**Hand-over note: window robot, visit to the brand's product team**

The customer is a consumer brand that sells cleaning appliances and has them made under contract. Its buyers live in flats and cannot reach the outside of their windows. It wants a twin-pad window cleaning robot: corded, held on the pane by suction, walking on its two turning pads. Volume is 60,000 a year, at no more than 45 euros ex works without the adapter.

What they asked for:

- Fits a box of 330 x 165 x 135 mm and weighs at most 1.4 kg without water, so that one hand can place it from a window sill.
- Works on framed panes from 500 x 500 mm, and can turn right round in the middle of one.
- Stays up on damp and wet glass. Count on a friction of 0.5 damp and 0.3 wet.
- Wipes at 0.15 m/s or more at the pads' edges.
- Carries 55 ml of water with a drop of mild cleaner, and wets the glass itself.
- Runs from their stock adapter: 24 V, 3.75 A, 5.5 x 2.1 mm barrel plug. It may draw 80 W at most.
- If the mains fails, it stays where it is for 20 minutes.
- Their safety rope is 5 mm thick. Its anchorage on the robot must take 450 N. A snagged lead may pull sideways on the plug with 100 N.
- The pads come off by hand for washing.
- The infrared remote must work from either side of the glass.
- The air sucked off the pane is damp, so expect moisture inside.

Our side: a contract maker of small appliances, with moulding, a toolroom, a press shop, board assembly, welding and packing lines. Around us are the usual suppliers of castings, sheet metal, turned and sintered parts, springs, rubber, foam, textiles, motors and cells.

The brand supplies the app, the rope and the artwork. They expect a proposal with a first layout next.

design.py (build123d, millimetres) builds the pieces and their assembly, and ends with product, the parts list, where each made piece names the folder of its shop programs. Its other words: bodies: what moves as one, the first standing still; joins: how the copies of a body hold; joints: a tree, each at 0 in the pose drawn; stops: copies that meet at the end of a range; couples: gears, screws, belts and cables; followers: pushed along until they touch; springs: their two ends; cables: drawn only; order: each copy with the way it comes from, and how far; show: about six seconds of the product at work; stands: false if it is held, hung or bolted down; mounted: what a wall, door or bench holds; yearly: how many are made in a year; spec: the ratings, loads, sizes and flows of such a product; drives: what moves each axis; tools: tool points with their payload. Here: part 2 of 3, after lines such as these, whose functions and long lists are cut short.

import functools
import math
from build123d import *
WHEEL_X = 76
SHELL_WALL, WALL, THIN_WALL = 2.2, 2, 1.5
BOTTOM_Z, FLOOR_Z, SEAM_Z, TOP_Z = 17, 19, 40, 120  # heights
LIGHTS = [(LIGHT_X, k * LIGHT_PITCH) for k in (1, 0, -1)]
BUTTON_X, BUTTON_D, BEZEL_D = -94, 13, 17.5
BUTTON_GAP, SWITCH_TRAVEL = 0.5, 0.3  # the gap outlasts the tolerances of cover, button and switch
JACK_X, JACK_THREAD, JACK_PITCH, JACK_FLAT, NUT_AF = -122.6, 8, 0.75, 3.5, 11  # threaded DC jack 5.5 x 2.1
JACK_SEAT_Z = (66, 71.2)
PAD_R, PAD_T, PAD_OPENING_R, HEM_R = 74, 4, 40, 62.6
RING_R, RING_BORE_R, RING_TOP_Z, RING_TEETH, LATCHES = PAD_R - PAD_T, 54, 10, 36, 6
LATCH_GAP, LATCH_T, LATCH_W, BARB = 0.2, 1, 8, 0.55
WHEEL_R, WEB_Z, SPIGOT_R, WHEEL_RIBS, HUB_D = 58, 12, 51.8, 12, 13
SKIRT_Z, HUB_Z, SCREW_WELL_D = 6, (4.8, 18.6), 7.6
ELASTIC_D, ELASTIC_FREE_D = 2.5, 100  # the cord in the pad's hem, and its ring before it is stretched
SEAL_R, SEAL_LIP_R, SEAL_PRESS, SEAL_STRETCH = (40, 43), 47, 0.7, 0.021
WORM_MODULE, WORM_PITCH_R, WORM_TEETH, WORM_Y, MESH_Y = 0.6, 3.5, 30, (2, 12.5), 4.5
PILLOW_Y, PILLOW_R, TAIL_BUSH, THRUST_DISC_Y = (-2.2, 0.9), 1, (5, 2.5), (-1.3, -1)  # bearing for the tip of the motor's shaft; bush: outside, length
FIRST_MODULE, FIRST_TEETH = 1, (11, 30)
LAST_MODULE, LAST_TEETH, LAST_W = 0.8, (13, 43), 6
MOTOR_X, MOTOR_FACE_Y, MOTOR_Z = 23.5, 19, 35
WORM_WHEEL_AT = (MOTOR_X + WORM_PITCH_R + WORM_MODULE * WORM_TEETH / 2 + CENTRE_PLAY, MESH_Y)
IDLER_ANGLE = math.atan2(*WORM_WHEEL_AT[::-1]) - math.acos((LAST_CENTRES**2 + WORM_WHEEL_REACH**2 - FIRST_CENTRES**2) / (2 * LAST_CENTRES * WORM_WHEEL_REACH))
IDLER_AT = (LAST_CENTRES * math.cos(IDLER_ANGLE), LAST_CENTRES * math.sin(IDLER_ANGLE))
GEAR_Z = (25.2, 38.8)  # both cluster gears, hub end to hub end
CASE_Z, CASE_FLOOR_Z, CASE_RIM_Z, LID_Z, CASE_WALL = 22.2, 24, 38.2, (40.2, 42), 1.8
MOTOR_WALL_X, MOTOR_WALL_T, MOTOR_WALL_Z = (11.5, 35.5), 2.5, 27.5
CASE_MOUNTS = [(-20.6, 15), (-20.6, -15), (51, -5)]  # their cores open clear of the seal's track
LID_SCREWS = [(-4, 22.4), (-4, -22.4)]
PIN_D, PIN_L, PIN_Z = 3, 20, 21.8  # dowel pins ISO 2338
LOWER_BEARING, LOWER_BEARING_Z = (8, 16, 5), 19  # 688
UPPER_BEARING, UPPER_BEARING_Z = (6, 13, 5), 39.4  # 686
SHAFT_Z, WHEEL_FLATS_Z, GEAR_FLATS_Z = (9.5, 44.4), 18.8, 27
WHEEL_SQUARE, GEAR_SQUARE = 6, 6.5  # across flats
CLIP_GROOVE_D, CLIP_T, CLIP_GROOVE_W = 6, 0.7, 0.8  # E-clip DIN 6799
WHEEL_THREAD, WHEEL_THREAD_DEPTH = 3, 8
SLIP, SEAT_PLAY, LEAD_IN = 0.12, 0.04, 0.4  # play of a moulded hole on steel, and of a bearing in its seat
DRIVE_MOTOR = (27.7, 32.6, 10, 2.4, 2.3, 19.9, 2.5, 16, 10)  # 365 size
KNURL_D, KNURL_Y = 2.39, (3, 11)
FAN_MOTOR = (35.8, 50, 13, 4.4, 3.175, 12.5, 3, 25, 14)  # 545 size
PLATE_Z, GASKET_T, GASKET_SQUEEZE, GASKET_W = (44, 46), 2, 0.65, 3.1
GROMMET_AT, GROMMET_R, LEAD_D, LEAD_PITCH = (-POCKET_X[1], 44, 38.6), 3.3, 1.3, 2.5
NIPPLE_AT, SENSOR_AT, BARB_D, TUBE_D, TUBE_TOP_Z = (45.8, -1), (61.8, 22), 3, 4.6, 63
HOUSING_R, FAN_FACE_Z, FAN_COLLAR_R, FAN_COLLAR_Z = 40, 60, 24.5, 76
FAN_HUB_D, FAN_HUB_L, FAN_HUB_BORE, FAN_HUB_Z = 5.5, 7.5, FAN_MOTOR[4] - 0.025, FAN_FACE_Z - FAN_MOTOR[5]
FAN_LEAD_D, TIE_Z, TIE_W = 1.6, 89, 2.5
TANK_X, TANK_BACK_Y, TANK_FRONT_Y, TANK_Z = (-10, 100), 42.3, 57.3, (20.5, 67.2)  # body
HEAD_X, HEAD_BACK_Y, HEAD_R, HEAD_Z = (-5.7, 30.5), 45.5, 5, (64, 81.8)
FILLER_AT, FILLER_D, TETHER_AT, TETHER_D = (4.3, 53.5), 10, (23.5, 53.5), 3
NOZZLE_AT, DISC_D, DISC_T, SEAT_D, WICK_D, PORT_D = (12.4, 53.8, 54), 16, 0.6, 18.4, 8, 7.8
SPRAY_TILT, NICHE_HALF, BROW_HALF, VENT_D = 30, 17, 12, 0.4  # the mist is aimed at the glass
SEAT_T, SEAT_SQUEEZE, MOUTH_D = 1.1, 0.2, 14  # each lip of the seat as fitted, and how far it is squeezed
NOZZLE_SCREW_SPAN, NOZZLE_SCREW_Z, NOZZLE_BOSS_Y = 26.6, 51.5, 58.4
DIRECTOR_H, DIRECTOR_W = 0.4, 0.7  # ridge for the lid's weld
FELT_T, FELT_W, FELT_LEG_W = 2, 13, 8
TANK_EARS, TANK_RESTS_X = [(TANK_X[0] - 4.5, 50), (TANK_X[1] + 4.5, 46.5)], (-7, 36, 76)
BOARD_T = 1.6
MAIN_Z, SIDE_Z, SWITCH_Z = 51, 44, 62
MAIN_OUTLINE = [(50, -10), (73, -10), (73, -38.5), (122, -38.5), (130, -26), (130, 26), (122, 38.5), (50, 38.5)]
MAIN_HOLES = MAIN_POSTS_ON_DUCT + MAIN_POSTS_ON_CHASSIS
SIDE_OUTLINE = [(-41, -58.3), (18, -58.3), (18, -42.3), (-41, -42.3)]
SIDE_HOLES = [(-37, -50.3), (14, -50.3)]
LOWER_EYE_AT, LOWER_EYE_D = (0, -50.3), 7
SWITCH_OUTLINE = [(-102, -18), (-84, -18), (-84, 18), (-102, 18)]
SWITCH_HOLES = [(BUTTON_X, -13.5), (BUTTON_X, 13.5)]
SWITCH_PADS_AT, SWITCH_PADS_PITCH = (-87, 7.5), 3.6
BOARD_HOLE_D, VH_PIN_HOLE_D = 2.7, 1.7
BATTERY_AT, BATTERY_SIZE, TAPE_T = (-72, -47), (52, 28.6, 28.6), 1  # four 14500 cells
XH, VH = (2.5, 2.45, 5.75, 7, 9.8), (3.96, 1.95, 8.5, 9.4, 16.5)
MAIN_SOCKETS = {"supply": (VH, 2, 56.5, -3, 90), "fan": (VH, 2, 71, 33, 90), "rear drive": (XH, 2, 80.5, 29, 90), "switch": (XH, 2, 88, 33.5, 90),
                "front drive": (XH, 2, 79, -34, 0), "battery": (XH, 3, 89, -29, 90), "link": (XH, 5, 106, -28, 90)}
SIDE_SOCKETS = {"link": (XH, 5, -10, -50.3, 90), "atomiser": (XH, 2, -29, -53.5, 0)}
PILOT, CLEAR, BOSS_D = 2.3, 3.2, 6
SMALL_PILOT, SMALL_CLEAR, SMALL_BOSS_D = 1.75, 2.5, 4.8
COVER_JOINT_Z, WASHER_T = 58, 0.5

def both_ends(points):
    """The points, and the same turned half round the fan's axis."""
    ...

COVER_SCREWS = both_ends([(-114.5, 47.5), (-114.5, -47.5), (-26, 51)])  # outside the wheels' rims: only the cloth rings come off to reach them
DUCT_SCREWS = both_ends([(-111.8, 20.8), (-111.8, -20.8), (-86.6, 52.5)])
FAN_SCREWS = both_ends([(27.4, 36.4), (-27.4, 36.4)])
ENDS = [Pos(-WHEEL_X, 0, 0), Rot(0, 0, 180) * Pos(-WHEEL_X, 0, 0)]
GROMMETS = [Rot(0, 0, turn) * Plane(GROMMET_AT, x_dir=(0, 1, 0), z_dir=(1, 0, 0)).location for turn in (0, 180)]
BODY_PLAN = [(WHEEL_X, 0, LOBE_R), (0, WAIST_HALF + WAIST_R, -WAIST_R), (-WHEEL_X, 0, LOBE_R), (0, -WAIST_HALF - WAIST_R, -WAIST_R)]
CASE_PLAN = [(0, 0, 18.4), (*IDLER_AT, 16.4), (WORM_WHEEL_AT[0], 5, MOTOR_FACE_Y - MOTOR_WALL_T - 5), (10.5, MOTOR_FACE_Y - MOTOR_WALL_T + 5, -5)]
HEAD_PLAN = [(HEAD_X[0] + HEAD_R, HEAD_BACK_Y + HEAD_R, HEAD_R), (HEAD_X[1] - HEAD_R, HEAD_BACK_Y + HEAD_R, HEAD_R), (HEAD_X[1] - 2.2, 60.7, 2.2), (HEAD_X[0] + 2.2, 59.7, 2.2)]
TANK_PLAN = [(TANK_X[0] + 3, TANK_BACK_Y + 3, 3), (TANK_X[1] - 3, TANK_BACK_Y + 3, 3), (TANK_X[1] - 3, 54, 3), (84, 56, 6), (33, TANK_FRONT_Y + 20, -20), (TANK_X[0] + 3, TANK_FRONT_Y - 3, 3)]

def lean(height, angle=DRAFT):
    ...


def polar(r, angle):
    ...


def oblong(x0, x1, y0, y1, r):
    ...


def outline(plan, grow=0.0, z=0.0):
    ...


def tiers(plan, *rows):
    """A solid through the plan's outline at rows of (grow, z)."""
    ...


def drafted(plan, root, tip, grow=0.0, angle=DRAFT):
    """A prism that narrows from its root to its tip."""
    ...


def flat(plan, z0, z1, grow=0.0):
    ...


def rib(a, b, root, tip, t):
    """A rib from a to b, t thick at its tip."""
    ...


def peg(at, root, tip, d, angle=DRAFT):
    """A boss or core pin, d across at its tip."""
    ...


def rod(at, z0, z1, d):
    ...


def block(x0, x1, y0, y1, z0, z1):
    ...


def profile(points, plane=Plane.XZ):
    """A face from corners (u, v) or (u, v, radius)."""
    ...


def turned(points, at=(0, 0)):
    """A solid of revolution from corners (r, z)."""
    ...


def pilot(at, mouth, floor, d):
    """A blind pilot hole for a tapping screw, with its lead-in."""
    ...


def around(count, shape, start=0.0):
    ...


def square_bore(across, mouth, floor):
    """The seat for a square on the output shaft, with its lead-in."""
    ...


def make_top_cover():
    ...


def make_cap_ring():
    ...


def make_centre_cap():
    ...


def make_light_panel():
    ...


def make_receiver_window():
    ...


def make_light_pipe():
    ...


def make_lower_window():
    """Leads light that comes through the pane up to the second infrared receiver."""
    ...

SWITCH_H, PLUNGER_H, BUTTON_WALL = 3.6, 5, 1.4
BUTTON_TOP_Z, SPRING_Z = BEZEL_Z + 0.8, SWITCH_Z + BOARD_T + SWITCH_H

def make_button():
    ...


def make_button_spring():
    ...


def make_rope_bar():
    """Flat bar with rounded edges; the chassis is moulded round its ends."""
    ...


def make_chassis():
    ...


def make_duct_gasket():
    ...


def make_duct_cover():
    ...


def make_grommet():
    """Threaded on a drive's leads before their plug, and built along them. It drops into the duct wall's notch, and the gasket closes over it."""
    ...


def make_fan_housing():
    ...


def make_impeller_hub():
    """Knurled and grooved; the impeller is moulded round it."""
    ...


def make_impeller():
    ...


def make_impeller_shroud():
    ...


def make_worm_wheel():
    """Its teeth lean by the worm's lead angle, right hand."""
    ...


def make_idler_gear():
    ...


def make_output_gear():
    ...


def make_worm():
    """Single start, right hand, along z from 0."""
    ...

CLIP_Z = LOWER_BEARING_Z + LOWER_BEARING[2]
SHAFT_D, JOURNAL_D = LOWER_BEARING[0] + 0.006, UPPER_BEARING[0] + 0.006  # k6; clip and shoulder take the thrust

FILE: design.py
def make_output_shaft():
    (low, high), r, journal, groove = SHAFT_Z, SHAFT_D / 2, JOURNAL_D / 2, CLIP_GROOVE_D / 2
    with BuildPart() as shaft:
        add(turned([(0, low), (r - 0.5, low), (r, low + 0.5), (r, CLIP_Z), (groove, CLIP_Z), (groove, CLIP_Z + CLIP_GROOVE_W), (r, CLIP_Z + CLIP_GROOVE_W),
                    (r, UPPER_BEARING_Z - 0.3), (r - 0.3, UPPER_BEARING_Z), (journal, UPPER_BEARING_Z), (journal, high - 0.4), (journal - 0.4, high), (0, high)]))
        for across, z0, z1 in ((WHEEL_SQUARE, low - 1, WHEEL_FLATS_Z), (GEAR_SQUARE, GEAR_FLATS_Z, high)):
            add(around(4, block(-5, 5, across / 2, 5, z0, z1)), mode=Mode.SUBTRACT)
        tap_drill, depth = (WHEEL_THREAD - 0.5) / 2, low + WHEEL_THREAD_DEPTH
        add(turned([(0, low - 1), (WHEEL_THREAD / 2, low - 1), (WHEEL_THREAD / 2, depth), (tap_drill, depth), (tap_drill, depth + 1.5), (0, depth + 2.25)]), mode=Mode.SUBTRACT)
    return shaft.part


def case_ears(z0, z1):
    """Lugs for the three mounting screws."""
    inner = outline(CASE_PLAN, CASE_WALL / 2)
    return [flat([(*at, 3.3), (*tuple(inner.closest_points(Vertex(*at, 0))[0])[:2], 3.6)], z0, z1) for at in CASE_MOUNTS]


def make_gear_case():
    seat, (x0, x1) = (LOWER_BEARING[1] + SEAT_PLAY) / 2, MOTOR_WALL_X
    pins = (WORM_WHEEL_AT, IDLER_AT)
    with BuildPart() as case:
        add(drafted(CASE_PLAN, CASE_RIM_Z, CASE_Z, CASE_WALL))
        add(case_ears(CASE_RIM_Z - WALL, CASE_RIM_Z))
        add([drafted([(x, y, SMALL_BOSS_D / 2 + 0.2), (0.87 * x, 0.87 * y, SMALL_BOSS_D / 2 + 0.3)], CASE_RIM_Z, CASE_RIM_Z - 7.5) for x, y in LID_SCREWS])
        add(drafted(CASE_PLAN, CASE_RIM_Z + 1, CASE_FLOOR_Z), mode=Mode.SUBTRACT)
        # Bearing boss, which pilots the case in the chassis, and bosses for the gear pins
        add(turned([(0, BOTTOM_Z + 0.6), (9.5, BOTTOM_Z + 0.6), (9.95, BOTTOM_Z + 1.1), (10.05, CASE_Z + 0.5), (0, CASE_Z + 0.5)]))
        add([peg(at, GEAR_Z[0] - 0.15, PIN_Z - 1.2, 6, 0) for at in pins])
        holes = [turned([(0, 10), (seat - 1.2, 10), (seat - 1.2, LOWER_BEARING_Z), (seat, LOWER_BEARING_Z), (seat, CASE_FLOOR_Z - 0.4), (seat + 0.4, CASE_FLOOR_Z), (seat + 0.4, 25), (0, 25)])]
        holes += [rod(at, PIN_Z, 26, PIN_D + SLIP / 2) for at in pins] + [rod(at, 35, 40, CLEAR) for at in CASE_MOUNTS]
        holes += [pilot(at, CASE_RIM_Z, CASE_RIM_Z - 6.2, SMALL_PILOT) for at in LID_SCREWS]
        # Notch for the lid's motor wall
        holes.append(drafted(oblong(x0, x1, 12, 24, 1), CASE_RIM_Z + 1, MOTOR_WALL_Z - 0.2, 0.2))
        add(holes, mode=Mode.SUBTRACT)
    return case.part


def motor_wall_holes(y0, y1):
    boss, screws = DRIVE_MOTOR[2], DRIVE_MOTOR[7]
    return [Solid.make_cylinder(d / 2, y1 - y0, Plane((MOTOR_X + x, y0, MOTOR_Z), z_dir=(0, 1, 0))) for x, d in ((0, boss + 0.1), (screws / 2, 2.8), (-screws / 2, 2.8))]


def tail_seat(reach):
    """The seat of the tail bush and its thrust disc, with a lead-in, drawn out to y = reach."""
    r, floor, mouth = TAIL_BUSH[0] / 2 - 0.02, THRUST_DISC_Y[0], PILLOW_Y[1]
    return across_body(MOTOR_X, 0) * turned([(0, floor), (r, floor), (r, mouth - 0.4), (r + 0.25, mouth - 0.15), (r + 0.3, reach), (0, reach)])


def make_gear_lid():
    seat, (x0, x1), (under, top) = (UPPER_BEARING[1] + SEAT_PLAY) / 2, MOTOR_WALL_X, LID_Z
    pins, bearing_top, inner = (WORM_WHEEL_AT, IDLER_AT), UPPER_BEARING_Z + UPPER_BEARING[2], MOTOR_FACE_Y - MOTOR_WALL_T
    with BuildPart() as lid:
        add(drafted(CASE_PLAN, CASE_RIM_Z, top, CASE_WALL))
        add(case_ears(CASE_RIM_Z, CASE_RIM_Z + WALL))
        add([flat([(x, y, SMALL_BOSS_D / 2 + 0.2), (0.87 * x, 0.87 * y, SMALL_BOSS_D / 2 + 0.3)], CASE_RIM_Z, CASE_RIM_Z + WALL) for x, y in LID_SCREWS])
        add(flat(CASE_PLAN, CASE_RIM_Z - 1, under), mode=Mode.SUBTRACT)
        # Wall that carries the motor
        side, front = lean(top - MOTOR_WALL_Z), lean(top - MOTOR_WALL_Z, 0.55)
        add(Solid.make_loft([Wire.make_polygon([(x0 + a, inner + b, z), (x1 - a, inner + b, z), (x1 - a, MOTOR_FACE_Y, z), (x0 + a, MOTOR_FACE_Y, z)])
                             for a, b, z in ((0, -front / 2, top - 0.2), (side, front / 2, MOTOR_WALL_Z))], ruled=True))
        # Pillow that takes the worm's side load and thrust
        half = TAIL_BUSH[0] / 2 + 1.1
        add(drafted(oblong(MOTOR_X - half, MOTOR_X + half, *PILLOW_Y, PILLOW_R), under + 0.5, MOTOR_Z - half, 0.05, 0.55))
        add([peg((0, 0), UPPER_BEARING_Z, bearing_top + 1.5, 2 * seat + 3.4), *(peg(at, GEAR_Z[1] + 0.2, PIN_Z + PIN_L + 1.5, 5.8) for at in pins)])
        holes = [turned([(0, 38), (seat + 0.4, 38), (seat + 0.4, UPPER_BEARING_Z), (seat, UPPER_BEARING_Z + 0.4), (seat, bearing_top), (seat - 1, bearing_top), (seat - 1, 50), (0, 50)])]
        holes += [pilot(at, GEAR_Z[1] + 0.2, PIN_Z + PIN_L + 0.3, PIN_D + 0.1) for at in pins]
        holes += [rod(at, 35, 45, CLEAR) for at in CASE_MOUNTS] + [rod(at, 35, 45, SMALL_CLEAR) for at in LID_SCREWS]
        # Room for the screws' heads
        holes += [rod(at, CASE_RIM_Z + WALL, 45, 4.6) for at in LID_SCREWS] + [rod(at, CASE_RIM_Z + WALL, 45, 5.9) for at in CASE_MOUNTS]
        add([*holes, *motor_wall_holes(inner - 0.2, MOTOR_FACE_Y + 1), tail_seat(PILLOW_Y[1] + 1)], mode=Mode.SUBTRACT)
    return lid.part


# ---- Wheel, seal, cloth ring and pad
HUB_SEAT_Z = SHAFT_Z[0] - WALL


def make_wheel():
    under, (groove_in, groove_out), (hub_low, hub_high), well = WEB_Z - WALL, SEAL_R, HUB_Z, SCREW_WELL_D / 2
    with BuildPart() as wheel:
        # The screw's head is sunk in the hub, and the hub stands clear of the cloth ring's face
        add(turned([(0, HUB_SEAT_Z), (well, HUB_SEAT_Z), (well + 0.1, hub_low), (HUB_D / 2 - 0.1, hub_low, 0.6), (HUB_D / 2, under, 0.6), (SPIGOT_R - 1.6, under),
                    (SPIGOT_R - 1.5, SKIRT_Z), (SPIGOT_R - 0.5, SKIRT_Z), (SPIGOT_R - 0.1, SKIRT_Z + 0.5), (SPIGOT_R, under), (WHEEL_R - 0.4, under), (WHEEL_R, under + 0.4), (WHEEL_R, WEB_Z),
                    (groove_out + 1.2, WEB_Z), (groove_out + 1.2, WEB_Z + 2), (groove_out, WEB_Z + 2), (groove_out, WEB_Z), (groove_in, WEB_Z), (groove_in, WEB_Z + 2),
                    (groove_in - 1.4, WEB_Z + 2), (groove_in - 1.4, WEB_Z), (HUB_D / 2, WEB_Z, 0.6), (HUB_D / 2 - 0.1, hub_high, 0.4), (0, hub_high)]))
        # Ribs, which end as drive lugs between the cloth ring's teeth
        add(around(WHEEL_RIBS, rib((HUB_D / 2 - 0.8, 0), (SPIGOT_R - 1, 0), under + 0.5, SKIRT_Z + 0.6, 1.2)))
        add(around(WHEEL_RIBS, drafted(oblong(SPIGOT_R - 1, RING_BORE_R - 0.25, -2.1, 2.1, 0.6), under + 0.5, SKIRT_Z + 0.6, 0, 2)))
        add(around(WHEEL_RIBS, flat([(14, 0, 2), (27, 0, 5)], under - 1, WEB_Z + 1), 180 / WHEEL_RIBS), mode=Mode.SUBTRACT)
        add([square_bore(WHEEL_SQUARE, hub_high, SHAFT_Z[0]), rod((0, 0), 0, SHAFT_Z[0] + 1, 3.4)], mode=Mode.SUBTRACT)
    return wheel.part


def make_wheel_seal():
    """The lip runs in silicone grease. It leans outwards, so that the outside air presses it on the chassis."""
    inner, outer, top = SEAL_R[0] * (1 - SEAL_STRETCH), SEAL_R[1] - 0.5, BOTTOM_Z + SEAL_PRESS
    with BuildPart() as seal:
        add(turned([(inner, WEB_Z), (outer, WEB_Z), (outer, WEB_Z + 2.3), (SEAL_LIP_R, top - 0.8), (SEAL_LIP_R, top),
                    (SEAL_LIP_R - 1, top), (inner + 1.4, WEB_Z + 2.6), (inner, WEB_Z + 2)]))
    return seal.part


def latch_window():
    return block(RING_BORE_R + 2.3, WHEEL_R + LATCH_GAP + 0.15, -LATCH_W / 2 - 0.4, LATCH_W / 2 + 0.4, 0, PAD_T + WALL + 0.5)


def make_cloth_ring():
    plate, face = PAD_T + WALL, WHEEL_R + LATCH_GAP
    with BuildPart() as latch:
        # The barb's underside is a ramp of 45 degrees: the ring pulls off for washing
        extrude(profile([(face + 0.15, plate - 0.5), (face + LATCH_T + 0.35, plate - 0.5), (face + LATCH_T, WEB_Z + 2.6), (face + 0.2, WEB_Z + 2.6),
                         (WHEEL_R - BARB, WEB_Z + BARB + 0.3), (WHEEL_R - BARB, WEB_Z + BARB), (face, WEB_Z - LATCH_GAP)]), LATCH_W, both=True)
        add(drafted(oblong(RING_BORE_R, RING_R, -LATCH_W / 2, LATCH_W / 2, 1), PAD_T, BOTTOM_Z), mode=Mode.INTERSECT)
    with BuildPart() as ring:
        add(turned([(RING_BORE_R, PAD_T), (RING_R, PAD_T, 2), (RING_R, RING_TOP_Z, 2), (RING_R - 2.5, RING_TOP_Z), (RING_R - 2.6, plate, 0.5),
                    (RING_BORE_R + 2.1, plate), (RING_BORE_R + 2, RING_TOP_Z), (RING_BORE_R + 0.1, RING_TOP_Z)]))
        add(around(RING_TEETH, drafted(oblong(SPIGOT_R + 0.25, RING_BORE_R + 1, -2.4, 2.4, 0.6), PAD_T, RING_TOP_Z - 0.5, 0, 1), 180 / RING_TEETH))
        add(around(2 * LATCHES, rib((RING_BORE_R + 1.2, 0), (RING_R - 1.8, 0), plate - 0.5, RING_TOP_Z - 0.3, 1.2), 90 / LATCHES))
        add(around(LATCHES, latch_window()), mode=Mode.SUBTRACT)
        add(around(LATCHES, latch.part))
    return ring.part


HEM_BEND = PAD_T + 0.4


def pad_room(opening):
    """What the pad is stretched over: the cloth ring's outline, and the neck that its hem closes round."""
    return turned([(opening, PAD_T), (RING_R, PAD_T, 2), (RING_R, RING_TOP_Z, 2), (HEM_R, RING_TOP_Z, HEM_BEND), (HEM_R, 30), (opening, 30)])


def make_pad():
    """Microfibre, drawn round the cloth ring by the elastic in its hem; its pile is left off."""
    with BuildPart() as pad:
        add(turned([(PAD_OPENING_R, 0), (PAD_R, 0, PAD_T + 2), (PAD_R, RING_TOP_Z + PAD_T, PAD_T + 2), (PAD_OPENING_R, RING_TOP_Z + PAD_T)]))
        add(pad_room(0), mode=Mode.SUBTRACT)
    return pad.part


# ---- Tank and sprayer
SPRAY_WAY = (0, *polar(1, -SPRAY_TILT))
NOZZLE_PLANE = Plane(NOZZLE_AT, x_dir=(1, 0, 0), z_dir=SPRAY_WAY)
NICHE_KNEE_Z, NOZZLE_BACK_Y = 44.4, 60.1
SOCKET_H, NOZZLE_R = 2 * SEAT_T + DISC_T, SEAT_D / 2 + 1.2
WICK_Z = NOZZLE_AT[2] + SEAT_T * SPRAY_WAY[2]
NOZZLE_SCREWS = [Plane((NOZZLE_AT[0] + side * NOZZLE_SCREW_SPAN / 2, NOZZLE_BOSS_Y, NOZZLE_SCREW_Z), x_dir=(1, 0, 0), z_dir=(0, 1, 0)).location for side in (1, -1)]


def along_wick(d, y0, y1):
    return Solid.make_cylinder(d / 2, y1 - y0, Plane((NOZZLE_AT[0], y0, WICK_Z), z_dir=(0, 1, 0)))


def niche(wall):
    """The recess in the tank's front whose leaning back carries the atomiser; with a wall, what it takes from the room inside."""
    def ring(z, lean_to, grow):
        x, y = NOZZLE_AT[0], NOZZLE_AT[1] + (lean_to - NOZZLE_AT[2]) * math.tan(math.radians(SPRAY_TILT))
        half = NICHE_HALF - 1
        return outline([(x - half, y + 1, 1), (x + half, y + 1, 1), (x + half + 2, y + 20, 1), (x - half - 2, y + 20, 1)], wall + grow, z)

    foot, top = TANK_Z[0] - 1, HEAD_Z[0] + wall
    return Solid.make_loft([ring(foot, NICHE_KNEE_Z, lean(NICHE_KNEE_Z - foot)), ring(NICHE_KNEE_Z, NICHE_KNEE_Z, 0), ring(top, top, 0)], ruled=True)


def brow(inset):
    """Carries the leaning face on past the tank's front, up to the head."""
    plan = oblong(NOZZLE_AT[0] - BROW_HALF, NOZZLE_AT[0] + BROW_HALF, TANK_BACK_Y + 5, NOZZLE_BACK_Y + 1, 2)
    return drafted(plan, HEAD_Z[0] + 0.5 + inset, NOZZLE_AT[2], -inset, 1)


def make_tank():
    low, rim = TANK_Z
    with BuildPart() as tank:
        add(drafted(TANK_PLAN, rim, low, 0, 0.55))
        fillet(tank.edges().group_by(Axis.Z)[0], 2)
        add([drafted(HEAD_PLAN, rim, HEAD_Z[0], 0, 0.55), brow(0)])
        add([flat([(*at, 3.5), (at[0] + way * 5, at[1], 3.5)], rim - THIN_WALL, rim) for at, way in zip(TANK_EARS, (1, -1))])
        add(niche(0), mode=Mode.SUBTRACT)
        room = drafted(TANK_PLAN, rim + 1, low + THIN_WALL, -THIN_WALL, 0.55) + brow(THIN_WALL) - niche(THIN_WALL)
        add([room, flat(HEAD_PLAN, HEAD_Z[0] + THIN_WALL, rim + 1, -THIN_WALL)], mode=Mode.SUBTRACT)
        # Bosses for the nozzle's screws, port for the wick
        add([place * peg((0, 0), -9, 0, SMALL_BOSS_D) & NOZZLE_PLANE * block(-20, 20, -20, 20, -0.5, 20) for place in NOZZLE_SCREWS])
        add([place * pilot((0, 0), 0, -5.6, SMALL_PILOT + 0.1) for place in NOZZLE_SCREWS], mode=Mode.SUBTRACT)
        add([along_wick(PORT_D, NOZZLE_AT[1] - 5, NOZZLE_AT[1] + 4), *(rod(at, rim - 3, rim + 1, CLEAR) for at in TANK_EARS)], mode=Mode.SUBTRACT)
    return tank.part


def make_tank_lid():
    rim, top = TANK_Z[1], HEAD_Z[1]
    under = rim + DIRECTOR_H

    def ridge_side(way):
        """All that lies within the outer (1) or inner (-1) flank of the ridge, which runs along the middle of the tank's rim."""
        rows = [(way * DIRECTOR_W * 0.6 - THIN_WALL / 2, under + 0.1), (way * 0.06 - THIN_WALL / 2, rim)]
        return tiers(TANK_PLAN, *rows) + tiers(HEAD_PLAN, *rows)

    with BuildPart() as head:
        add(drafted(HEAD_PLAN, under, top, 0, 0.55))
        fillet(head.edges().group_by(Axis.Z)[-1], 0.8)
    with BuildPart() as lid:
        add([flat(TANK_PLAN, under, under + THIN_WALL), head.part])
        # A tongue locates the lid for welding
        add(flat(TANK_PLAN, rim - 1.5, under, -THIN_WALL - 0.1) - flat(TANK_PLAN, rim - 1.5, under, -THIN_WALL - 1.2) - flat(HEAD_PLAN, rim - 2, rim + 1))
        add(drafted(HEAD_PLAN, rim - 2, top - THIN_WALL, -THIN_WALL, 0.55), mode=Mode.SUBTRACT)
        # Energy director, unbroken all round, as it lies before the weld melts it down
        add(ridge_side(1) - ridge_side(-1))
        add([rod(FILLER_AT, top - 3, top + 1, FILLER_D), rod(TETHER_AT, top - 3, top + 1, TETHER_D)], mode=Mode.SUBTRACT)
    return lid.part


def make_filler_plug():
    top, (x0, x1) = HEAD_Z[1], HEAD_X
    under = top - THIN_WALL
    with BuildPart() as plug:
        with BuildSketch(Plane.XY.offset(top)) as flap:
            with Locations(((x0 + x1) / 2, 52.9)):
                RectangleRounded(x1 - x0 - 3.4, 12.6, 2.5)
            with Locations((FILLER_AT[0], 56.4)):
                Circle(6.4)
        extrude(amount=1.6)
        chamfer(plug.edges().group_by(Axis.Z)[-1], 0.4)
        # Hollow bung and barbed tether
        r, t = FILLER_D / 2 + 0.2, TETHER_D / 2 + 0.1
        add(turned([(r - 1.5, top), (r, top), (r, under), (r + 0.3, under - 0.3), (r - 0.7, under - 2), (r - 1.5, under - 2)], FILLER_AT))
        add(turned([(0, top), (t, top), (t, under), (t + 0.6, under), (t - 0.6, under - 2), (0, under - 2)], TETHER_AT))
        # A pin hole lets air in as the water goes
        add(rod(FILLER_AT, top - 1, top + 2, VENT_D), mode=Mode.SUBTRACT)
    return plug.part


def make_atomiser_seat():
    """Built along the spray, from the tank's face. Its groove holds only the disc's rim, softly and from both sides."""
    r, lip, back, front = SEAT_D / 2 + 0.05, MOUTH_D / 2, -SEAT_SQUEEZE, SOCKET_H + SEAT_SQUEEZE
    with BuildPart() as seat:
        add(turned([(lip, back), (r, back, 0.5), (r, front, 0.5), (lip, front), (lip, SEAT_T + DISC_T), (DISC_D / 2, SEAT_T + DISC_T), (DISC_D / 2, SEAT_T), (lip, SEAT_T)]))
    return seat.part


def nozzle_front(back_y):
    """What lies between that y and the shell's skin, under the tank's head, seen along the spray."""
    return NOZZLE_PLANE.to_local_coords(block(*HEAD_X, back_y, 70, SEAM_Z + 0.2, HEAD_Z[0] - 0.2) & flat(BODY_PLAN, 30, 70, -0.15))


def dimples(r, low, high):
    """Cones round the nozzle's screws, seen along the spray, and open enough to draw that way."""
    cone = turned([(0, low), (r, low), (r + lean(high - low, SPRAY_TILT + 2), high), (0, high)])
    return [NOZZLE_PLANE.to_local_coords(place * cone) for place in NOZZLE_SCREWS]


def make_nozzle():
    """Built along the spray. It closes the cover's notch and holds the atomiser's seat; two screws free it from outside, to change disc and wick."""
    pocket = SEAT_D / 2
    holes = [NOZZLE_PLANE.to_local_coords(place.position + (0, THIN_WALL / 2, 0)) for place in NOZZLE_SCREWS]
    with BuildPart() as nozzle:
        add([peg((0, 0), 25, 0, 2 * NOZZLE_R), *dimples(2.9, 0, NOZZLE_BACK_Y - NOZZLE_BOSS_Y + 0.3)])
        add(nozzle_front(TANK_BACK_Y), mode=Mode.INTERSECT)
        add(nozzle_front(NOZZLE_BACK_Y))
        # Pocket for the seat, mouth, slot for the disc's leads, seats for the screws
        add(turned([(0, -1), (pocket + 0.3, -1), (pocket + 0.3, 0), (pocket, 0.3), (pocket, SOCKET_H), (MOUTH_D / 2, SOCKET_H), (MOUTH_D / 2 + 0.4, 25), (0, 25)]), mode=Mode.SUBTRACT)
        add(drafted(oblong(-1.4, 1.4, MOUTH_D / 2 - 2, NOZZLE_R + 2, 0.5), -1, SOCKET_H + 1.3), mode=Mode.SUBTRACT)
        add([*dimples(2.2, THIN_WALL, 5), *(rod((at.X, at.Y), at.Z - 2.5, at.Z + 2.5, SMALL_CLEAR + 0.2) for at in holes)], mode=Mode.SUBTRACT)
    return nozzle.part


FELT_Y = TANK_BACK_Y + THIN_WALL + lean(TANK_Z[1] - TANK_Z[0], 0.55)
FELT_PLANE = Plane((NOZZLE_AT[0], FELT_Y, WICK_Z), x_dir=(1, 0, 0), z_dir=(0, 1, 0))


def make_feed_felt():
    """Brings water to the wick from both ends of the tank and from its floor, however the robot hangs."""
    with BuildPart() as felt:
        with BuildSketch() as shape:
            with Locations((sum(TANK_X) / 2 - NOZZLE_AT[0], 0)):
                Rectangle(TANK_X[1] - TANK_X[0] - 7, FELT_W)
            Rectangle(FELT_LEG_W, WICK_Z - TANK_Z[0] - THIN_WALL - 0.3, align=(Align.CENTER, Align.MIN))
            fillet(shape.vertices(), 2)
            Circle(PORT_D / 2, mode=Mode.SUBTRACT)
        extrude(amount=FELT_T)
    return felt.part


# ---- Boards and tape
def bare_board(corners, holes):
    with BuildPart() as board:
        with BuildSketch():
            Polygon(*corners, align=None)
            with Locations(*holes):
                Circle(BOARD_HOLE_D / 2, mode=Mode.SUBTRACT)
        extrude(amount=BOARD_T)
    return board.part


def make_main_board():
    with BuildPart() as board:
        add(bare_board(MAIN_OUTLINE, MAIN_HOLES))
        with Locations(*((x, y + side * VH[0] / 2, BOARD_T) for series, _, x, y, _ in MAIN_SOCKETS.values() if series == VH for side in (1, -1))):
            Hole(VH_PIN_HOLE_D / 2)
    return board.part


def make_side_board():
    return bare_board(SIDE_OUTLINE, SIDE_HOLES)


def make_switch_board():
    return bare_board(SWITCH_OUTLINE, SWITCH_HOLES)


TAPE_SIZE = (44, 14)


def make_battery_tape():
    with BuildPart() as tape:
        with BuildSketch():
            RectangleRounded(*TAPE_SIZE, 2)
        extrude(amount=TAPE_T)
    return tape.part


# ---- Bought parts
def motor_can(size):
    """The face lies on z = 0, the shaft points to -z."""
    d, length, boss, boss_h, shaft, _, screw, spacing, lug = size
    with BuildPart() as can:
        add(turned([(shaft / 2 + 0.02, -boss_h), (boss / 2, -boss_h, 0.4), (boss / 2, 0), (d / 2, 0, 1), (d / 2, length, 0.5), (boss / 2, length),
                    (boss / 2, length + boss_h * 0.8, 0.8), (shaft / 2 + 0.02, length + boss_h * 0.8)]))
        add([block(side * lug - 0.25, side * lug + 0.25, -1.4, 1.4, length - 1, length + 3.6) for side in (1, -1)])
        vents = turned([(d * 0.24, length - 1), (d * 0.3, length - 1), (d * 0.3, length + 1), (d * 0.24, length + 1)]) - around(2, block(-d, d, -2, 2, 0, 99), 45)
        add([vents, *(rod((side * spacing / 2, 0), -1, 4.5, screw) for side in (1, -1))], mode=Mode.SUBTRACT)
    return can.part


def motor_shaft(size):
    _, length, _, boss_h, shaft, reach, *_ = size
    with BuildPart() as rotor:
        add(rod((0, 0), -reach, length + boss_h * 0.8 + 0.5, shaft))
        chamfer(rotor.edges().filter_by(GeomType.CIRCLE), 0.3)
    return rotor.part


def drive_motor():
    """Can and rotor of a motor for worm drives: the shaft is knurled, and its domed ends run on a plate that shuts the rear bearing and on the gearbox's thrust disc."""
    _, length, boss, boss_h, shaft, reach, *_ = DRIVE_MOTOR
    plate = length + boss_h * 0.8 - 0.6
    with BuildPart() as rotor:
        add(rod((0, 0), -reach, plate - 0.05, shaft))
        fillet(rotor.edges().filter_by(GeomType.CIRCLE), 0.9)
        add(rod((0, 0), *(y - MOTOR_FACE_Y for y in KNURL_Y), KNURL_D))
    return motor_can(DRIVE_MOTOR) + rod((0, 0), plate, plate + 0.6, boss / 2), rotor.part


def tail_bush():
    bore, r, length = DRIVE_MOTOR[4] / 2 + 0.015, TAIL_BUSH[0] / 2, TAIL_BUSH[1]
    return turned([(bore, 0), (r - 0.2, 0), (r, 0.2), (r, length), (bore + 0.3, length), (bore, length - 0.3)])


def hem_elastic():
    """As it is stretched in the pad's hem."""
    inward, down = polar(HEM_BEND + ELASTIC_D / 2 - 0.2, 35)
    return Solid.make_torus(HEM_R + HEM_BEND - inward, ELASTIC_D / 2, Plane((0, 0, RING_TOP_Z + HEM_BEND - down)))


def cable_tie():
    """Round the fan motor and its two leads."""
    r = FAN_MOTOR[0] / 2
    plan = [(0, 0, r), (0, r + FAN_LEAD_D / 2, FAN_LEAD_D + 0.1)]
    return flat(plan, 0, TIE_W, 1) + block(-2.3, 2.3, -r - 4, -r - 0.5, -1, TIE_W + 1) - flat(plan, -1, TIE_W + 1)


def motor_threads(size, pitch):
    return [{"male": False, "d": size[6], "pitch": pitch, "from": [side * size[7] / 2, 0, 0], "to": [side * size[7] / 2, 0, 4.5]} for side in (1, -1)]


def bearing_rings(size):
    bore, outside, width = (size[0] / 2, size[1] / 2, size[2])
    split = bore + (outside - bore) * 0.32
    return (turned([(bore, 0), (split, 0), (split, width), (bore, width)]),
            turned([(split + 0.03, 0.3), (outside - 1.3, 0.3), (outside - 1.3, 0), (outside, 0), (outside, width), (outside - 1.3, width), (outside - 1.3, width - 0.3), (split + 0.03, width - 0.3)]))


def pan_screw(d, length, head, high, point):
    with BuildPart() as screw:
        tip = [(0.1 * d, -length), (d / 2, 0.8 * d - length)] if point else [(0.38 * d, -length), (d / 2, 0.12 * d - length)]
        add(turned([(0, -length), *tip, (d / 2, 0), (head / 2, 0), (head / 2, 0.5 * high), (0.32 * head, high), (0, high)]))
        add(around(2, block(-0.26 * head, 0.26 * head, -0.06 * head, 0.06 * head, 0.45 * high, high + 1), 45) + [Rot(0, 0, 135) * block(-0.26 * head, 0.26 * head, -0.06 * head, 0.06 * head, 0.45 * high, high + 1)], mode=Mode.SUBTRACT)
    return screw.part


def button_screw(length):
    """ISO 7380, M3."""
    with BuildPart() as screw:
        add(turned([(0, -length), (1.15, -length), (1.5, 0.35 - length), (1.5, 0), (2.85, 0), (2.85, 0.4), (2.3, 1.3, 1.5), (1.4, 1.65), (0, 1.65)]))
        with BuildSketch(Plane.XY.offset(0.5)):
            RegularPolygon(1, 6, major_radius=False)
        extrude(amount=2, mode=Mode.SUBTRACT)
    return screw.part


def washer(bore, outside, t):
    return turned([(bore / 2, 0), (outside / 2, 0), (outside / 2, t), (bore / 2, t)])


def e_clip():
    return washer(CLIP_GROOVE_D, 12, CLIP_T) - block(0, 7, -2.6, 2.6, -1, 2)


def gear_pin():
    r = PIN_D / 2
    return turned([(0, 0), (r - 0.3, 0), (r, 0.3), (r, PIN_L - 0.3), (r - 0.3, PIN_L), (0, PIN_L)])


JACK_REACH = JACK_SEAT_Z[1] - JACK_SEAT_Z[0] + 6


def dc_jack():
    """Its shoulder lies on z = 0."""
    r = JACK_THREAD / 2
    with BuildPart() as jack:
        add(turned([(0, -7), (4.5, -7), (4.5, -2), (5.5, -2), (5.5, 0), (r, 0), (r, JACK_REACH - 0.4), (r - 0.4, JACK_REACH), (2.85, JACK_REACH), (2.85, 1.5), (1.05, 1.5),
                    (1.05, JACK_REACH - 1.2, 0.8), (0, JACK_REACH - 1.2)]))
        add(block(-6, 6, -6, -JACK_FLAT, 0, JACK_REACH + 1), mode=Mode.SUBTRACT)
        add([block(-1.2, 1.2, side * 2 - 0.2, side * 2 + 0.2, -11, -6) for side in (1, -1)])
    return jack.part


def jack_nut():
    with BuildPart() as nut:
        with BuildSketch():
            RegularPolygon(NUT_AF / 2, 6, major_radius=False)
            Circle(JACK_THREAD / 2, mode=Mode.SUBTRACT)
        extrude(amount=2.6)
        add(turned([(0, 0), (7, 0), (7, 1.8), (NUT_AF / 2, 2.6), (0, 2.6)]), mode=Mode.INTERSECT)
    return nut.part


def socket(series, ways):
    pitch, beyond, width, high, _ = series
    half = (ways - 1) * pitch / 2 + beyond
    return block(-half, half, -width / 2, width / 2, 0, high) - [block(0.7 - half, half - 0.7, 0.7 - width / 2, width / 2 - 0.7, 2, 20), block(-0.6, 0.6, -width, 0, 3, 20)]


def plug(series, ways):
    pitch, beyond, width, high, mated = series
    half = (ways - 1) * pitch / 2 + beyond
    body = block(0.69 - half, half - 0.69, 0.69 - width / 2, width / 2 - 0.69, 2, mated) + [block(-half, half, 0.69 - width / 2, width / 2 - 0.69, mated - 0.8, mated), block(-0.5, 0.5, -width / 2, 0, 3.2, high)]
    return body - [rod(((k - (ways - 1) / 2) * pitch, 0), mated - 2, 20, 0.8 * pitch) for k in range(ways)]


def switch_body():
    return block(-3, 3, -3, 3, 0, SWITCH_H) - rod((0, 0), 2.5 - SWITCH_TRAVEL, PLUNGER_H, 3.6)


def pressure_sensor():
    return block(-3.5, 3.5, -3.5, 3.5, 0, 3.4) + rod((0, 0), 3, 9, BARB_D + 0.2) - rod((0, 0), 3, 10, 1.2)


def pressure_tube():
    foot, start, end = Vector(*NIPPLE_AT, PLATE_Z[1] + 1), Vector(*NIPPLE_AT, TUBE_TOP_Z), Vector(*SENSOR_AT, TUBE_TOP_Z)
    with BuildPart() as tube:
        with BuildLine() as way:
            Line(foot, start)
            ThreePointArc(start, (start + end) / 2 + (0, 0, (end - start).length / 2), end)
            Line(end, (*SENSOR_AT, MAIN_Z + BOARD_T + 4))
        with BuildSketch(Plane(foot)):
            Circle(TUBE_D / 2)
            Circle(BARB_D / 2, mode=Mode.SUBTRACT)
        sweep(path=way.line)
    return tube.part


def battery_pack():
    with BuildPart() as pack:
        with BuildSketch(Plane.YZ):
            RectangleRounded(*BATTERY_SIZE[1:], 7.1)
        extrude(amount=BATTERY_SIZE[0] / 2, both=True)
        chamfer(pack.faces().filter_by(Axis.X).edges(), 1)
    return pack.part


def wick():
    """Cut on the slant, and a little long, so that it presses on the atomiser."""
    return along_wick(WICK_D, TANK_BACK_Y + THIN_WALL, 70) & NOZZLE_PLANE * block(-9, 9, -9, 9, -20, SEAT_T + 0.15)


# ---- Places
def meshed(angle, teeth, phase, other_teeth):
    """The turn of a gear that lies at that angle from its mate."""
    return angle + 180 - (180 - teeth * (angle - phase)) / other_teeth

IDLER_TURN = meshed(math.degrees(IDLER_ANGLE), LAST_TEETH[1], 0, LAST_TEETH[0])
WORM_WHEEL_TURN = meshed(math.degrees(math.atan2(WORM_WHEEL_AT[1] - IDLER_AT[1], WORM_WHEEL_AT[0] - IDLER_AT[0])), FIRST_TEETH[1], IDLER_TURN, FIRST_TEETH[0])
WORM_TURN = WORM_TEETH * (WORM_WHEEL_TURN - 180) % 360
BATTERY_Z = FLOOR_Z + TAPE_T + BATTERY_SIZE[2] / 2
MAIN_TOP, SIDE_TOP = MAIN_Z + BOARD_T, SIDE_Z + BOARD_T
SOCKETS = [(*socket_row, MAIN_TOP) for socket_row in MAIN_SOCKETS.values()] + [(*socket_row, SIDE_TOP) for socket_row in SIDE_SOCKETS.values()]


def across_body(x, y, way=1):
    """A place at the drive motor's height, with z along the motor."""
    return Plane((x, y, MOTOR_Z), x_dir=(1, 0, 0), z_dir=(0, way, 0)).location


def sockets_of(series, ways):
    return [Pos(x, y, z) * Rot(0, 0, turn) for kind, count, x, y, turn, z in SOCKETS if (kind, count) == (series, ways)]


def screws_at(points, z, upward=False):
    return [Pos(x, y, z) * Rot(180 * upward, 0, 0) for x, y in points]


if __name__ == "__main__":
    wheel, wheel_seal, cloth_ring, pad = make_wheel(), make_wheel_seal(), make_cloth_ring(), make_pad()
    gear_case, gear_lid, output_shaft, worm = make_gear_case(), make_gear_lid(), make_output_shaft(), make_worm()
    worm_wheel, idler_gear, output_gear = make_worm_wheel(), make_idler_gear(), make_output_gear()
    light_pipe, grommet = make_light_pipe(), make_grommet()
    lower_inner, lower_outer = bearing_rings(LOWER_BEARING)
    upper_inner, upper_outer = bearing_rings(UPPER_BEARING)
    (drive_can, drive_rotor), pin, clip, bush, elastic = drive_motor(), gear_pin(), e_clip(), tail_bush(), hem_elastic()
    thrust_disc = rod((0, 0), *THRUST_DISC_Y, TAIL_BUSH[0] - 0.1)
    long_screw, screw, small_screw = pan_screw(2.9, 13, 5.5, 2.4, True), pan_screw(2.9, 9.5, 5.5, 2.4, True), pan_screw(2.2, 6.5, 4.2, 1.8, True)
    motor_screw, fan_screw, wheel_screw = pan_screw(2.5, 6, 5, 2.1, False), button_screw(6), button_screw(8)
    m3_washer, fan_mounts = washer(3.2, 7, WASHER_T), both_ends([(FAN_MOTOR[7] / 2, 0)])
    two_way_socket, two_way_plug, five_way_socket, five_way_plug = socket(XH, 2), plug(XH, 2), socket(XH, 5), plug(XH, 5)
    at_nozzle = NOZZLE_PLANE.location
    assembly = Compound(children=[
        Location() * make_chassis(),  # Chassis-1
        Location() * make_rope_bar(),  # Rope bar-1
        Location() * make_top_cover(),  # Top cover-1
        Location() * make_cap_ring(),  # Cap ring-1
        Location() * make_centre_cap(),  # Centre cap-1
        Location() * make_light_panel(),  # Light panel-1
        Location() * make_receiver_window(),  # Receiver window-1
        Pos(*LIGHTS[0]) * light_pipe,  # Blue light pipe-1
        Pos(*LIGHTS[1]) * light_pipe,  # Red light pipe-1
        Pos(*LIGHTS[2]) * light_pipe,  # Orange light pipe-1
        Pos(*LOWER_EYE_AT) * make_lower_window(),  # Lower window-1
        Pos(BUTTON_X, 0) * make_button(),  # Button-1
        Pos(JACK_X, 0, JACK_SEAT_Z[0]) * dc_jack(),  # DC jack-1
        Pos(JACK_X, 0, JACK_SEAT_Z[1]) * jack_nut(),  # Jack nut-1
        Location() * make_duct_gasket(),  # Duct gasket-1
        Location() * make_duct_cover(),  # Duct cover-1
        *[place * grommet for place in GROMMETS],  # Grommet
        Location() * make_fan_housing(),  # Fan housing-1
        Pos(0, 0, FAN_FACE_Z) * motor_can(FAN_MOTOR),  # Fan motor-1
        Pos(0, 0, FAN_FACE_Z) * motor_shaft(FAN_MOTOR),  # Fan rotor-1
        Pos(0, 0, TIE_Z) * cable_tie(),  # Cable tie-1
        Pos(0, 0, FAN_HUB_Z) * make_impeller_hub(),  # Impeller hub-1
        Pos(0, 0, FAN_HUB_Z) * make_impeller(),  # Impeller-1
        Location() * make_impeller_shroud(),  # Impeller shroud-1
        *[place * m3_washer for place in screws_at(fan_mounts, FAN_FACE_Z - WALL, True)],  # Fan motor washer
        *[place * fan_screw for place in screws_at(fan_mounts, FAN_FACE_Z - WALL - WASHER_T, True)],  # Fan motor screw
        *[end * gear_case for end in ENDS],  # Gear case
        *[end * gear_lid for end in ENDS],  # Gear lid
        *[end * across_body(MOTOR_X, MOTOR_FACE_Y) * drive_can for end in ENDS],  # Drive motor
        *[end * across_body(MOTOR_X, MOTOR_FACE_Y) * drive_rotor for end in ENDS],  # Drive rotor
        *[end * across_body(MOTOR_X + side * DRIVE_MOTOR[7] / 2, MOTOR_FACE_Y - MOTOR_WALL_T, -1) * motor_screw for end in ENDS for side in (1, -1)],  # Drive motor screw
        *[end * across_body(MOTOR_X, WORM_Y[0]) * Rot(0, 0, WORM_TURN) * worm for end in ENDS],  # Worm
        *[end * across_body(MOTOR_X, THRUST_DISC_Y[1]) * bush for end in ENDS],  # Tail bush
        *[end * across_body(MOTOR_X, 0) * thrust_disc for end in ENDS],  # Thrust disc
        *[end * Pos(*WORM_WHEEL_AT) * Rot(0, 0, WORM_WHEEL_TURN) * worm_wheel for end in ENDS],  # Worm wheel
        *[end * Pos(*IDLER_AT) * Rot(0, 0, IDLER_TURN) * idler_gear for end in ENDS],  # Idler gear
        *[end * output_gear for end in ENDS],  # Output gear
        *[end * Pos(*at, PIN_Z) * pin for end in ENDS for at in (WORM_WHEEL_AT, IDLER_AT)],  # Gear pin
        *[end * output_shaft for end in ENDS],  # Output shaft
        *[end * Pos(0, 0, CLIP_Z) * clip for end in ENDS],  # Shaft clip
        *[end * Pos(0, 0, LOWER_BEARING_Z) * lower_outer for end in ENDS],  # Lower bearing outer
        *[end * Pos(0, 0, LOWER_BEARING_Z) * lower_inner for end in ENDS],  # Lower bearing inner
        *[end * Pos(0, 0, UPPER_BEARING_Z) * upper_outer for end in ENDS],  # Upper bearing outer
        *[end * Pos(0, 0, UPPER_BEARING_Z) * upper_inner for end in ENDS],  # Upper bearing inner
        *[end * place * small_screw for end in ENDS for place in screws_at(LID_SCREWS, CASE_RIM_Z + WALL)],  # Gear lid screw
        *[end * place * long_screw for end in ENDS for place in screws_at(CASE_MOUNTS, CASE_RIM_Z + WALL)],  # Drive screw
        *[end * wheel for end in ENDS],  # Wheel
        *[end * wheel_seal for end in ENDS],  # Wheel seal
        *[end * Pos(0, 0, HUB_SEAT_Z - WASHER_T) * m3_washer for end in ENDS],  # Wheel washer
        *[place * wheel_screw for place in screws_at(both_ends([(-WHEEL_X, 0)]), HUB_SEAT_Z - WASHER_T, True)],  # Wheel screw
        *[end * cloth_ring for end in ENDS],  # Cloth ring
        *[end * pad for end in ENDS],  # Pad
        *[end * elastic for end in ENDS],  # Hem elastic
        Location() * make_tank(),  # Tank-1
        Location() * make_tank_lid(),  # Tank lid-1
        Location() * make_filler_plug(),  # Filler plug-1
        FELT_PLANE.location * make_feed_felt(),  # Feed felt-1
        at_nozzle * make_atomiser_seat(),  # Atomiser seat-1
        at_nozzle * Pos(0, 0, SEAT_T) * rod((0, 0), 0, DISC_T, DISC_D),  # Atomiser-1
        Location() * wick(),  # Wick-1
        at_nozzle * make_nozzle(),  # Nozzle-1
        *[place * Pos(0, 0, THIN_WALL) * small_screw for place in NOZZLE_SCREWS],  # Nozzle screw
        Pos(0, 0, MAIN_Z) * make_main_board(),  # Main board-1
        Pos(0, 0, SIDE_Z) * make_side_board(),  # Side board-1
        Pos(0, 0, SWITCH_Z) * make_switch_board(),  # Switch board-1
        Pos(BUTTON_X, 0, SWITCH_Z + BOARD_T) * switch_body(),  # Power switch-1
        Pos(BUTTON_X, 0, SWITCH_Z + BOARD_T) * rod((0, 0), 2.5, PLUNGER_H, 3.5),  # Switch plunger-1
        Pos(BUTTON_X, 0, SPRING_Z) * make_button_spring(),  # Button spring-1
        Pos(*SENSOR_AT, MAIN_TOP) * pressure_sensor(),  # Pressure sensor-1
        Location() * pressure_tube(),  # Pressure tube-1
        sockets_of(VH, 2)[0] * socket(VH, 2),  # Supply socket-1
        sockets_of(VH, 2)[0] * plug(VH, 2),  # Supply plug-1
        sockets_of(VH, 2)[1] * socket(VH, 2),  # Fan socket-1
        sockets_of(VH, 2)[1] * plug(VH, 2),  # Fan plug-1
        sockets_of(XH, 3)[0] * socket(XH, 3),  # Battery socket-1
        sockets_of(XH, 3)[0] * plug(XH, 3),  # Battery plug-1
        *[place * two_way_socket for place in sockets_of(XH, 2)],  # Lead socket
        *[place * two_way_plug for place in sockets_of(XH, 2)],  # Lead plug
        *[place * five_way_socket for place in sockets_of(XH, 5)],  # Link socket
        *[place * five_way_plug for place in sockets_of(XH, 5)],  # Link plug
        Pos(*BATTERY_AT, FLOOR_Z) * make_battery_tape(),  # Battery tape-1
        Pos(*BATTERY_AT, BATTERY_Z) * battery_pack(),  # Battery-1
        *[place * screw for place in screws_at(DUCT_SCREWS, PLATE_Z[1])],  # Duct screw
        *[place * long_screw for place in screws_at(FAN_SCREWS, PLATE_Z[1] + WALL)],  # Fan housing screw
        *[place * screw for place in screws_at(TANK_EARS, TANK_Z[1])],  # Tank screw
        *[place * small_screw for place in screws_at(MAIN_HOLES, MAIN_TOP) + screws_at(SIDE_HOLES, SIDE_TOP) + screws_at(SWITCH_HOLES, SWITCH_Z, True)],  # Board screw
        *[place * screw for place in screws_at(COVER_SCREWS, COVER_JOINT_Z - WALL, True)],  # Cover screw
    ])


# ---- Harness
UP, DOWN, AFT, FORE, LEFT, RIGHT = (0, 0, 1), (0, 0, -1), (-1, 0, 0), (1, 0, 0), (0, 1, 0), (0, -1, 0)
RED, BLACK, WHITE = "red plastic", "black plastic", "white plastic"


def loom(colours, d, stations, tails=None):
    """Wires side by side through stations of (point, direction, step from one wire to the next); each may go on alone."""
    wires = []
    for k, colour in enumerate(colours):
        shift = k - (len(colours) - 1) / 2
        way = [([p + shift * s for p, s in zip(point, step)], heading) for point, heading, step in stations] + (tails[k] if tails else [])
        wires.append({"d": d, "finish": colour, "through": [["body", [round(v, 2) for v in point], list(heading)] for point, heading in way]})
    return wires


def at_plug(sockets, name, heading):
    series, _, x, y, turn = sockets[name]
    board = MAIN_TOP if sockets is MAIN_SOCKETS else SIDE_TOP
    return (x, y, board + series[4] - 1.5), heading, (*polar(series[0], turn), 0)


def drive_lead(end, stations):
    """The last of the way to a drive motor: down beside the duct, in through its grommet, and round the can to the terminals."""
    (x, y, z), middle, lug = GROMMET_AT, MOTOR_X - WHEEL_X, DRIVE_MOTOR[8]
    turn = lambda p: (end * p[0], end * p[1], p[2])
    through = [(turn((x - 9, y, z + 7.5)), DOWN, sideways(2)), *((turn((x + dx, y, z)), turn(FORE), sideways(LEAD_PITCH)) for dx in (-2.2, 2.2))]
    near = [((-70, 49, 36), (0.35, 1, -0.3)), ((middle - lug - 0.3, 54.2, 34), FORE)]
    far = [((-71.8, 50, 38.6), (0.55, 1, 0)), ((-64.5, 54.6, 37.6), FORE), ((middle, 55.2, 37.8), FORE), ((middle + lug - 0.3, 54.6, 35.5), (0.9, 0, -0.4))]
    tails = [[(turn(point), turn(heading)) for point, heading in tail] for tail in (near, far)]
    return loom([RED, BLACK], LEAD_D, stations + through, tails[::end])


def sideways(step):
    return 0, step, 0


FAN_LUG_Z = FAN_FACE_Z + FAN_MOTOR[1] + 1.1
HARNESS = [
    # Jack to main board
    *loom([RED, BLACK], 1.8, [at_plug(MAIN_SOCKETS, "supply", UP), ((48, -4, 78), (-1, -0.2, 0.1), sideways(3)), ((0, -25, 81), AFT, sideways(2)),
                              ((-45, -12, 67), (-1, 0.3, -0.4), sideways(2)), ((-95, 0, 55), AFT, sideways(2)), ((JACK_X + 1.2, 0, JACK_SEAT_Z[0] - 9.7), AFT, sideways(4))]),
    # Main board to the fan motor: under the tie, then in two bows to the terminals
    *loom([RED, BLACK], FAN_LEAD_D, [at_plug(MAIN_SOCKETS, "fan", UP), ((62, 33, 76), (-1, 0, 0.1), sideways(2.6)), ((24, 35, 77), (-1, 0, 0.08), sideways(1.8)),
                                     ((2, 28, 80), (-0.45, -1, 0.2), (-1.65, 0.75, 0)),
                                     *(((0, FAN_MOTOR[0] / 2 + FAN_LEAD_D / 2, z), UP, (-1.7, 0, 0)) for z in (TIE_Z - 0.5, TIE_Z + TIE_W + 0.5))],
          [[((side * 10, 19.5, 101.5), (side, -0.15, 0.4)), ((side * 29, 8, 104.5), (side * 0.15, -0.8, 0.55)), ((side * 21, 0, FAN_LUG_Z), (-side, 0, 0)),
            ((side * (FAN_MOTOR[8] + 0.3), 0, FAN_LUG_Z), (-side, 0, 0))] for side in (1, -1)]),
    # Main board to the two drive motors
    *drive_lead(1, [at_plug(MAIN_SOCKETS, "rear drive", UP), ((72, 27, 68), (-1, -0.1, 0), sideways(1.5)), ((44, 27.5, 66), AFT, sideways(1.4)), ((0, 31, 63.5), AFT, sideways(1.4)),
                    ((-58, 36, 59), (-1, 0.25, -0.1), sideways(1.4)), ((-80, 43.5, 55), (-1, 0.1, -0.2), sideways(1.6))]),
    *drive_lead(-1, [at_plug(MAIN_SOCKETS, "front drive", UP), ((83, -41, 67.5), (0.7, -0.7, 0), (1.3, 1.3, 0)), ((89, -44, 59), DOWN, sideways(2))]),
    # Battery: plus, thermistor, minus
    *loom([RED, WHITE, BLACK], 1.3, [at_plug(MAIN_SOCKETS, "battery", UP), ((82, -28.5, 67), AFT, sideways(1.8)), ((20, -34, 63.5), AFT, sideways(1.4)),
                                     ((-38, -42, 61), (-1, -0.2, -0.2), sideways(1.4)), ((-51, -46, BATTERY_Z + BATTERY_SIZE[2] / 2), DOWN, sideways(1.6))]),
    # Main board to side board
    *loom([WHITE] * 5, 1.1, [at_plug(MAIN_SOCKETS, "link", UP), ((97, -28, 69.3), AFT, sideways(1.8)), ((60, -30, 70), AFT, sideways(1.15)),
                             ((26, -39, 68), (-1, -0.4, -0.1), sideways(1.25)), ((0, -50.3, 64), (-1, -0.15, -0.1), sideways(1.7)), at_plug(SIDE_SOCKETS, "link", DOWN)]),
    # Main board to switch board
    *loom([WHITE] * 2, 1.1, [at_plug(MAIN_SOCKETS, "switch", UP), ((79, 39, 69), (-1, 0.25, 0), sideways(1.4)), ((45, 39.5, 67), AFT, sideways(1.15)), ((0, 36, 66), (-1, -0.1, 0), sideways(1.15)),
                             ((-50, 20, 63), (-1, -0.4, -0.2), sideways(1.15)), ((-79, SWITCH_PADS_AT[1], 55), AFT, sideways(1.6)), ((*SWITCH_PADS_AT, SWITCH_Z), UP, sideways(SWITCH_PADS_PITCH))]),
    # Atomiser to side board
    *loom([RED, BLACK], 0.9, [*((tuple(NOZZLE_PLANE.from_local_coords((0, down, SOCKET_H + 0.75))), (0, *polar(1, -90 - SPRAY_TILT)), (-1.2, 0, 0)) for down in (6.2, NOZZLE_R + 0.3)),
                              ((10.5, 52.5, 36.5), (-0.5, 0.6, -0.6), (-0.8, 0, 0.8)), ((-1, 58.3, 34), AFT, (0.3, 0, 1.3)), ((-12, 58.4, 45), (-1, 0, 0.4), (0.5, 0, 1.2)), ((-27, 58.3, 50), (-1, 0, 0.3), (0, 0, 1)), ((-36, 46, 57), (0, -1, 0.6), (1, 0, 0)),
                              ((-36, 20, 70), (0, -1, 0.35), (1, 0, 0)), ((-34, -15, 77), RIGHT, (1, 0, 0)), ((-29, -47, 66), (0, -1, -0.8), (1.6, 0, 0)), at_plug(SIDE_SOCKETS, "atomiser", DOWN)]),
]


# ---- Product
def copies(name, first, last=None):
    return [f"{name}-{k}" for k in range(first, (last or first) + 1)]


def put(names, way=UP, travel=40, **more):
    return {"put": [names] if isinstance(names, str) else names, "from": list(way), "travel": travel, **more}


def made(folder, material, finish, **more):
    return {"folder": folder, "material": material, "finish": finish, **more}


def bought(name, material, finish, grams, **more):
    return {"bought": name, "material": material, "finish": finish, "grams": grams, **more}


GLOSS, MATT, SMOKED, BLUE = "#17171a plastic", "#262628 plastic", "#07070a plastic", "#2f6fd6 plastic"
DRIVE_MOTOR_NAME = "brushed DC motor RS-365 with knurled shaft and rear thrust plate, 24 V 12 W, 6600 rpm at 12 mNm"
# The fan is wound for the battery. From the pressure sensor the controller holds 2800 Pa by PWM: 21000 rpm at 11.8 V and 20 W, which the pack gives to its end.
# Each pad is then pressed on with 33 N, and turns with 1.1 Nm at a friction of 0.5. The peak of 5600 Pa (28500 rpm, 16.3 V, pads shut) is for taking hold, wheels at rest.
# When the pressure drops, the controller stops both wheels and runs the fan up; on the battery it keeps the fan below the 3 A fuse.
FAN_MOTOR_NAME = "brushed DC motor RS-545, 14.4 V 54 W, 23500 rpm at 16 mNm"
SWITCH_NAME = "tactile switch 6 x 6 x 5, 24 V 50 mA"
RATIO = WORM_TEETH * FIRST_TEETH[1] / FIRST_TEETH[0] * LAST_TEETH[1] / LAST_TEETH[0]
GEAR_EFFICIENCY = 0.43  # greased worm of 4.9 degrees lead, two spur stages
RATED_TORQUE, PEAK_TORQUE = (round(at_motor * RATIO * GEAR_EFFICIENCY, 1) for at_motor in (0.012, 0.021))  # the peak is the bridge's current limit
SIDES = [(1, "rear", 1), (2, "front", -1)]


def drive_bodies(k, end):
    return {f"{end} wheel": [f"{name}-{k}" for name in ("Pad", "Hem elastic", "Cloth ring", "Wheel", "Wheel seal", "Wheel washer", "Wheel screw", "Output shaft", "Output gear",
                                                       "Shaft clip", "Lower bearing inner", "Upper bearing inner")],
            f"{end} idler": [f"Idler gear-{k}"], f"{end} worm wheel": [f"Worm wheel-{k}"], f"{end} motor": [f"Drive rotor-{k}", f"Worm-{k}"]}


def drive_joints(end, sign):
    hinge = lambda name, at, axis: {"name": f"{end} {name}", "type": "hinge", "on": "body", "moves": f"{end} {name}", "at": [sign * (at[0] - WHEEL_X), sign * at[1], MOTOR_Z], "axis": list(axis)}
    # The rear wheel grips the glass and stands still; its drive swings the body round it
    wheel = {**hinge("wheel", (0, 0), DOWN), "on": "rear wheel", "moves": "body"} if end == "rear" else hinge("wheel", (0, 0), UP)
    return [wheel, hinge("idler", IDLER_AT, UP), hinge("worm wheel", WORM_WHEEL_AT, UP), hinge("motor", (MOTOR_X, MOTOR_FACE_Y), (0, sign, 0))]


def drive_couples(k, end):
    return [{"follows": f"{end} idler", "drive": f"{end} wheel", "ratio": -LAST_TEETH[1] / LAST_TEETH[0], "between": [f"Idler gear-{k}", f"Output gear-{k}"]},
            {"follows": f"{end} worm wheel", "drive": f"{end} idler", "ratio": -FIRST_TEETH[1] / FIRST_TEETH[0], "between": [f"Worm wheel-{k}", f"Idler gear-{k}"]},
            {"follows": f"{end} motor", "drive": f"{end} worm wheel", "ratio": WORM_TEETH, "between": [f"Worm-{k}", f"Worm wheel-{k}"]}]
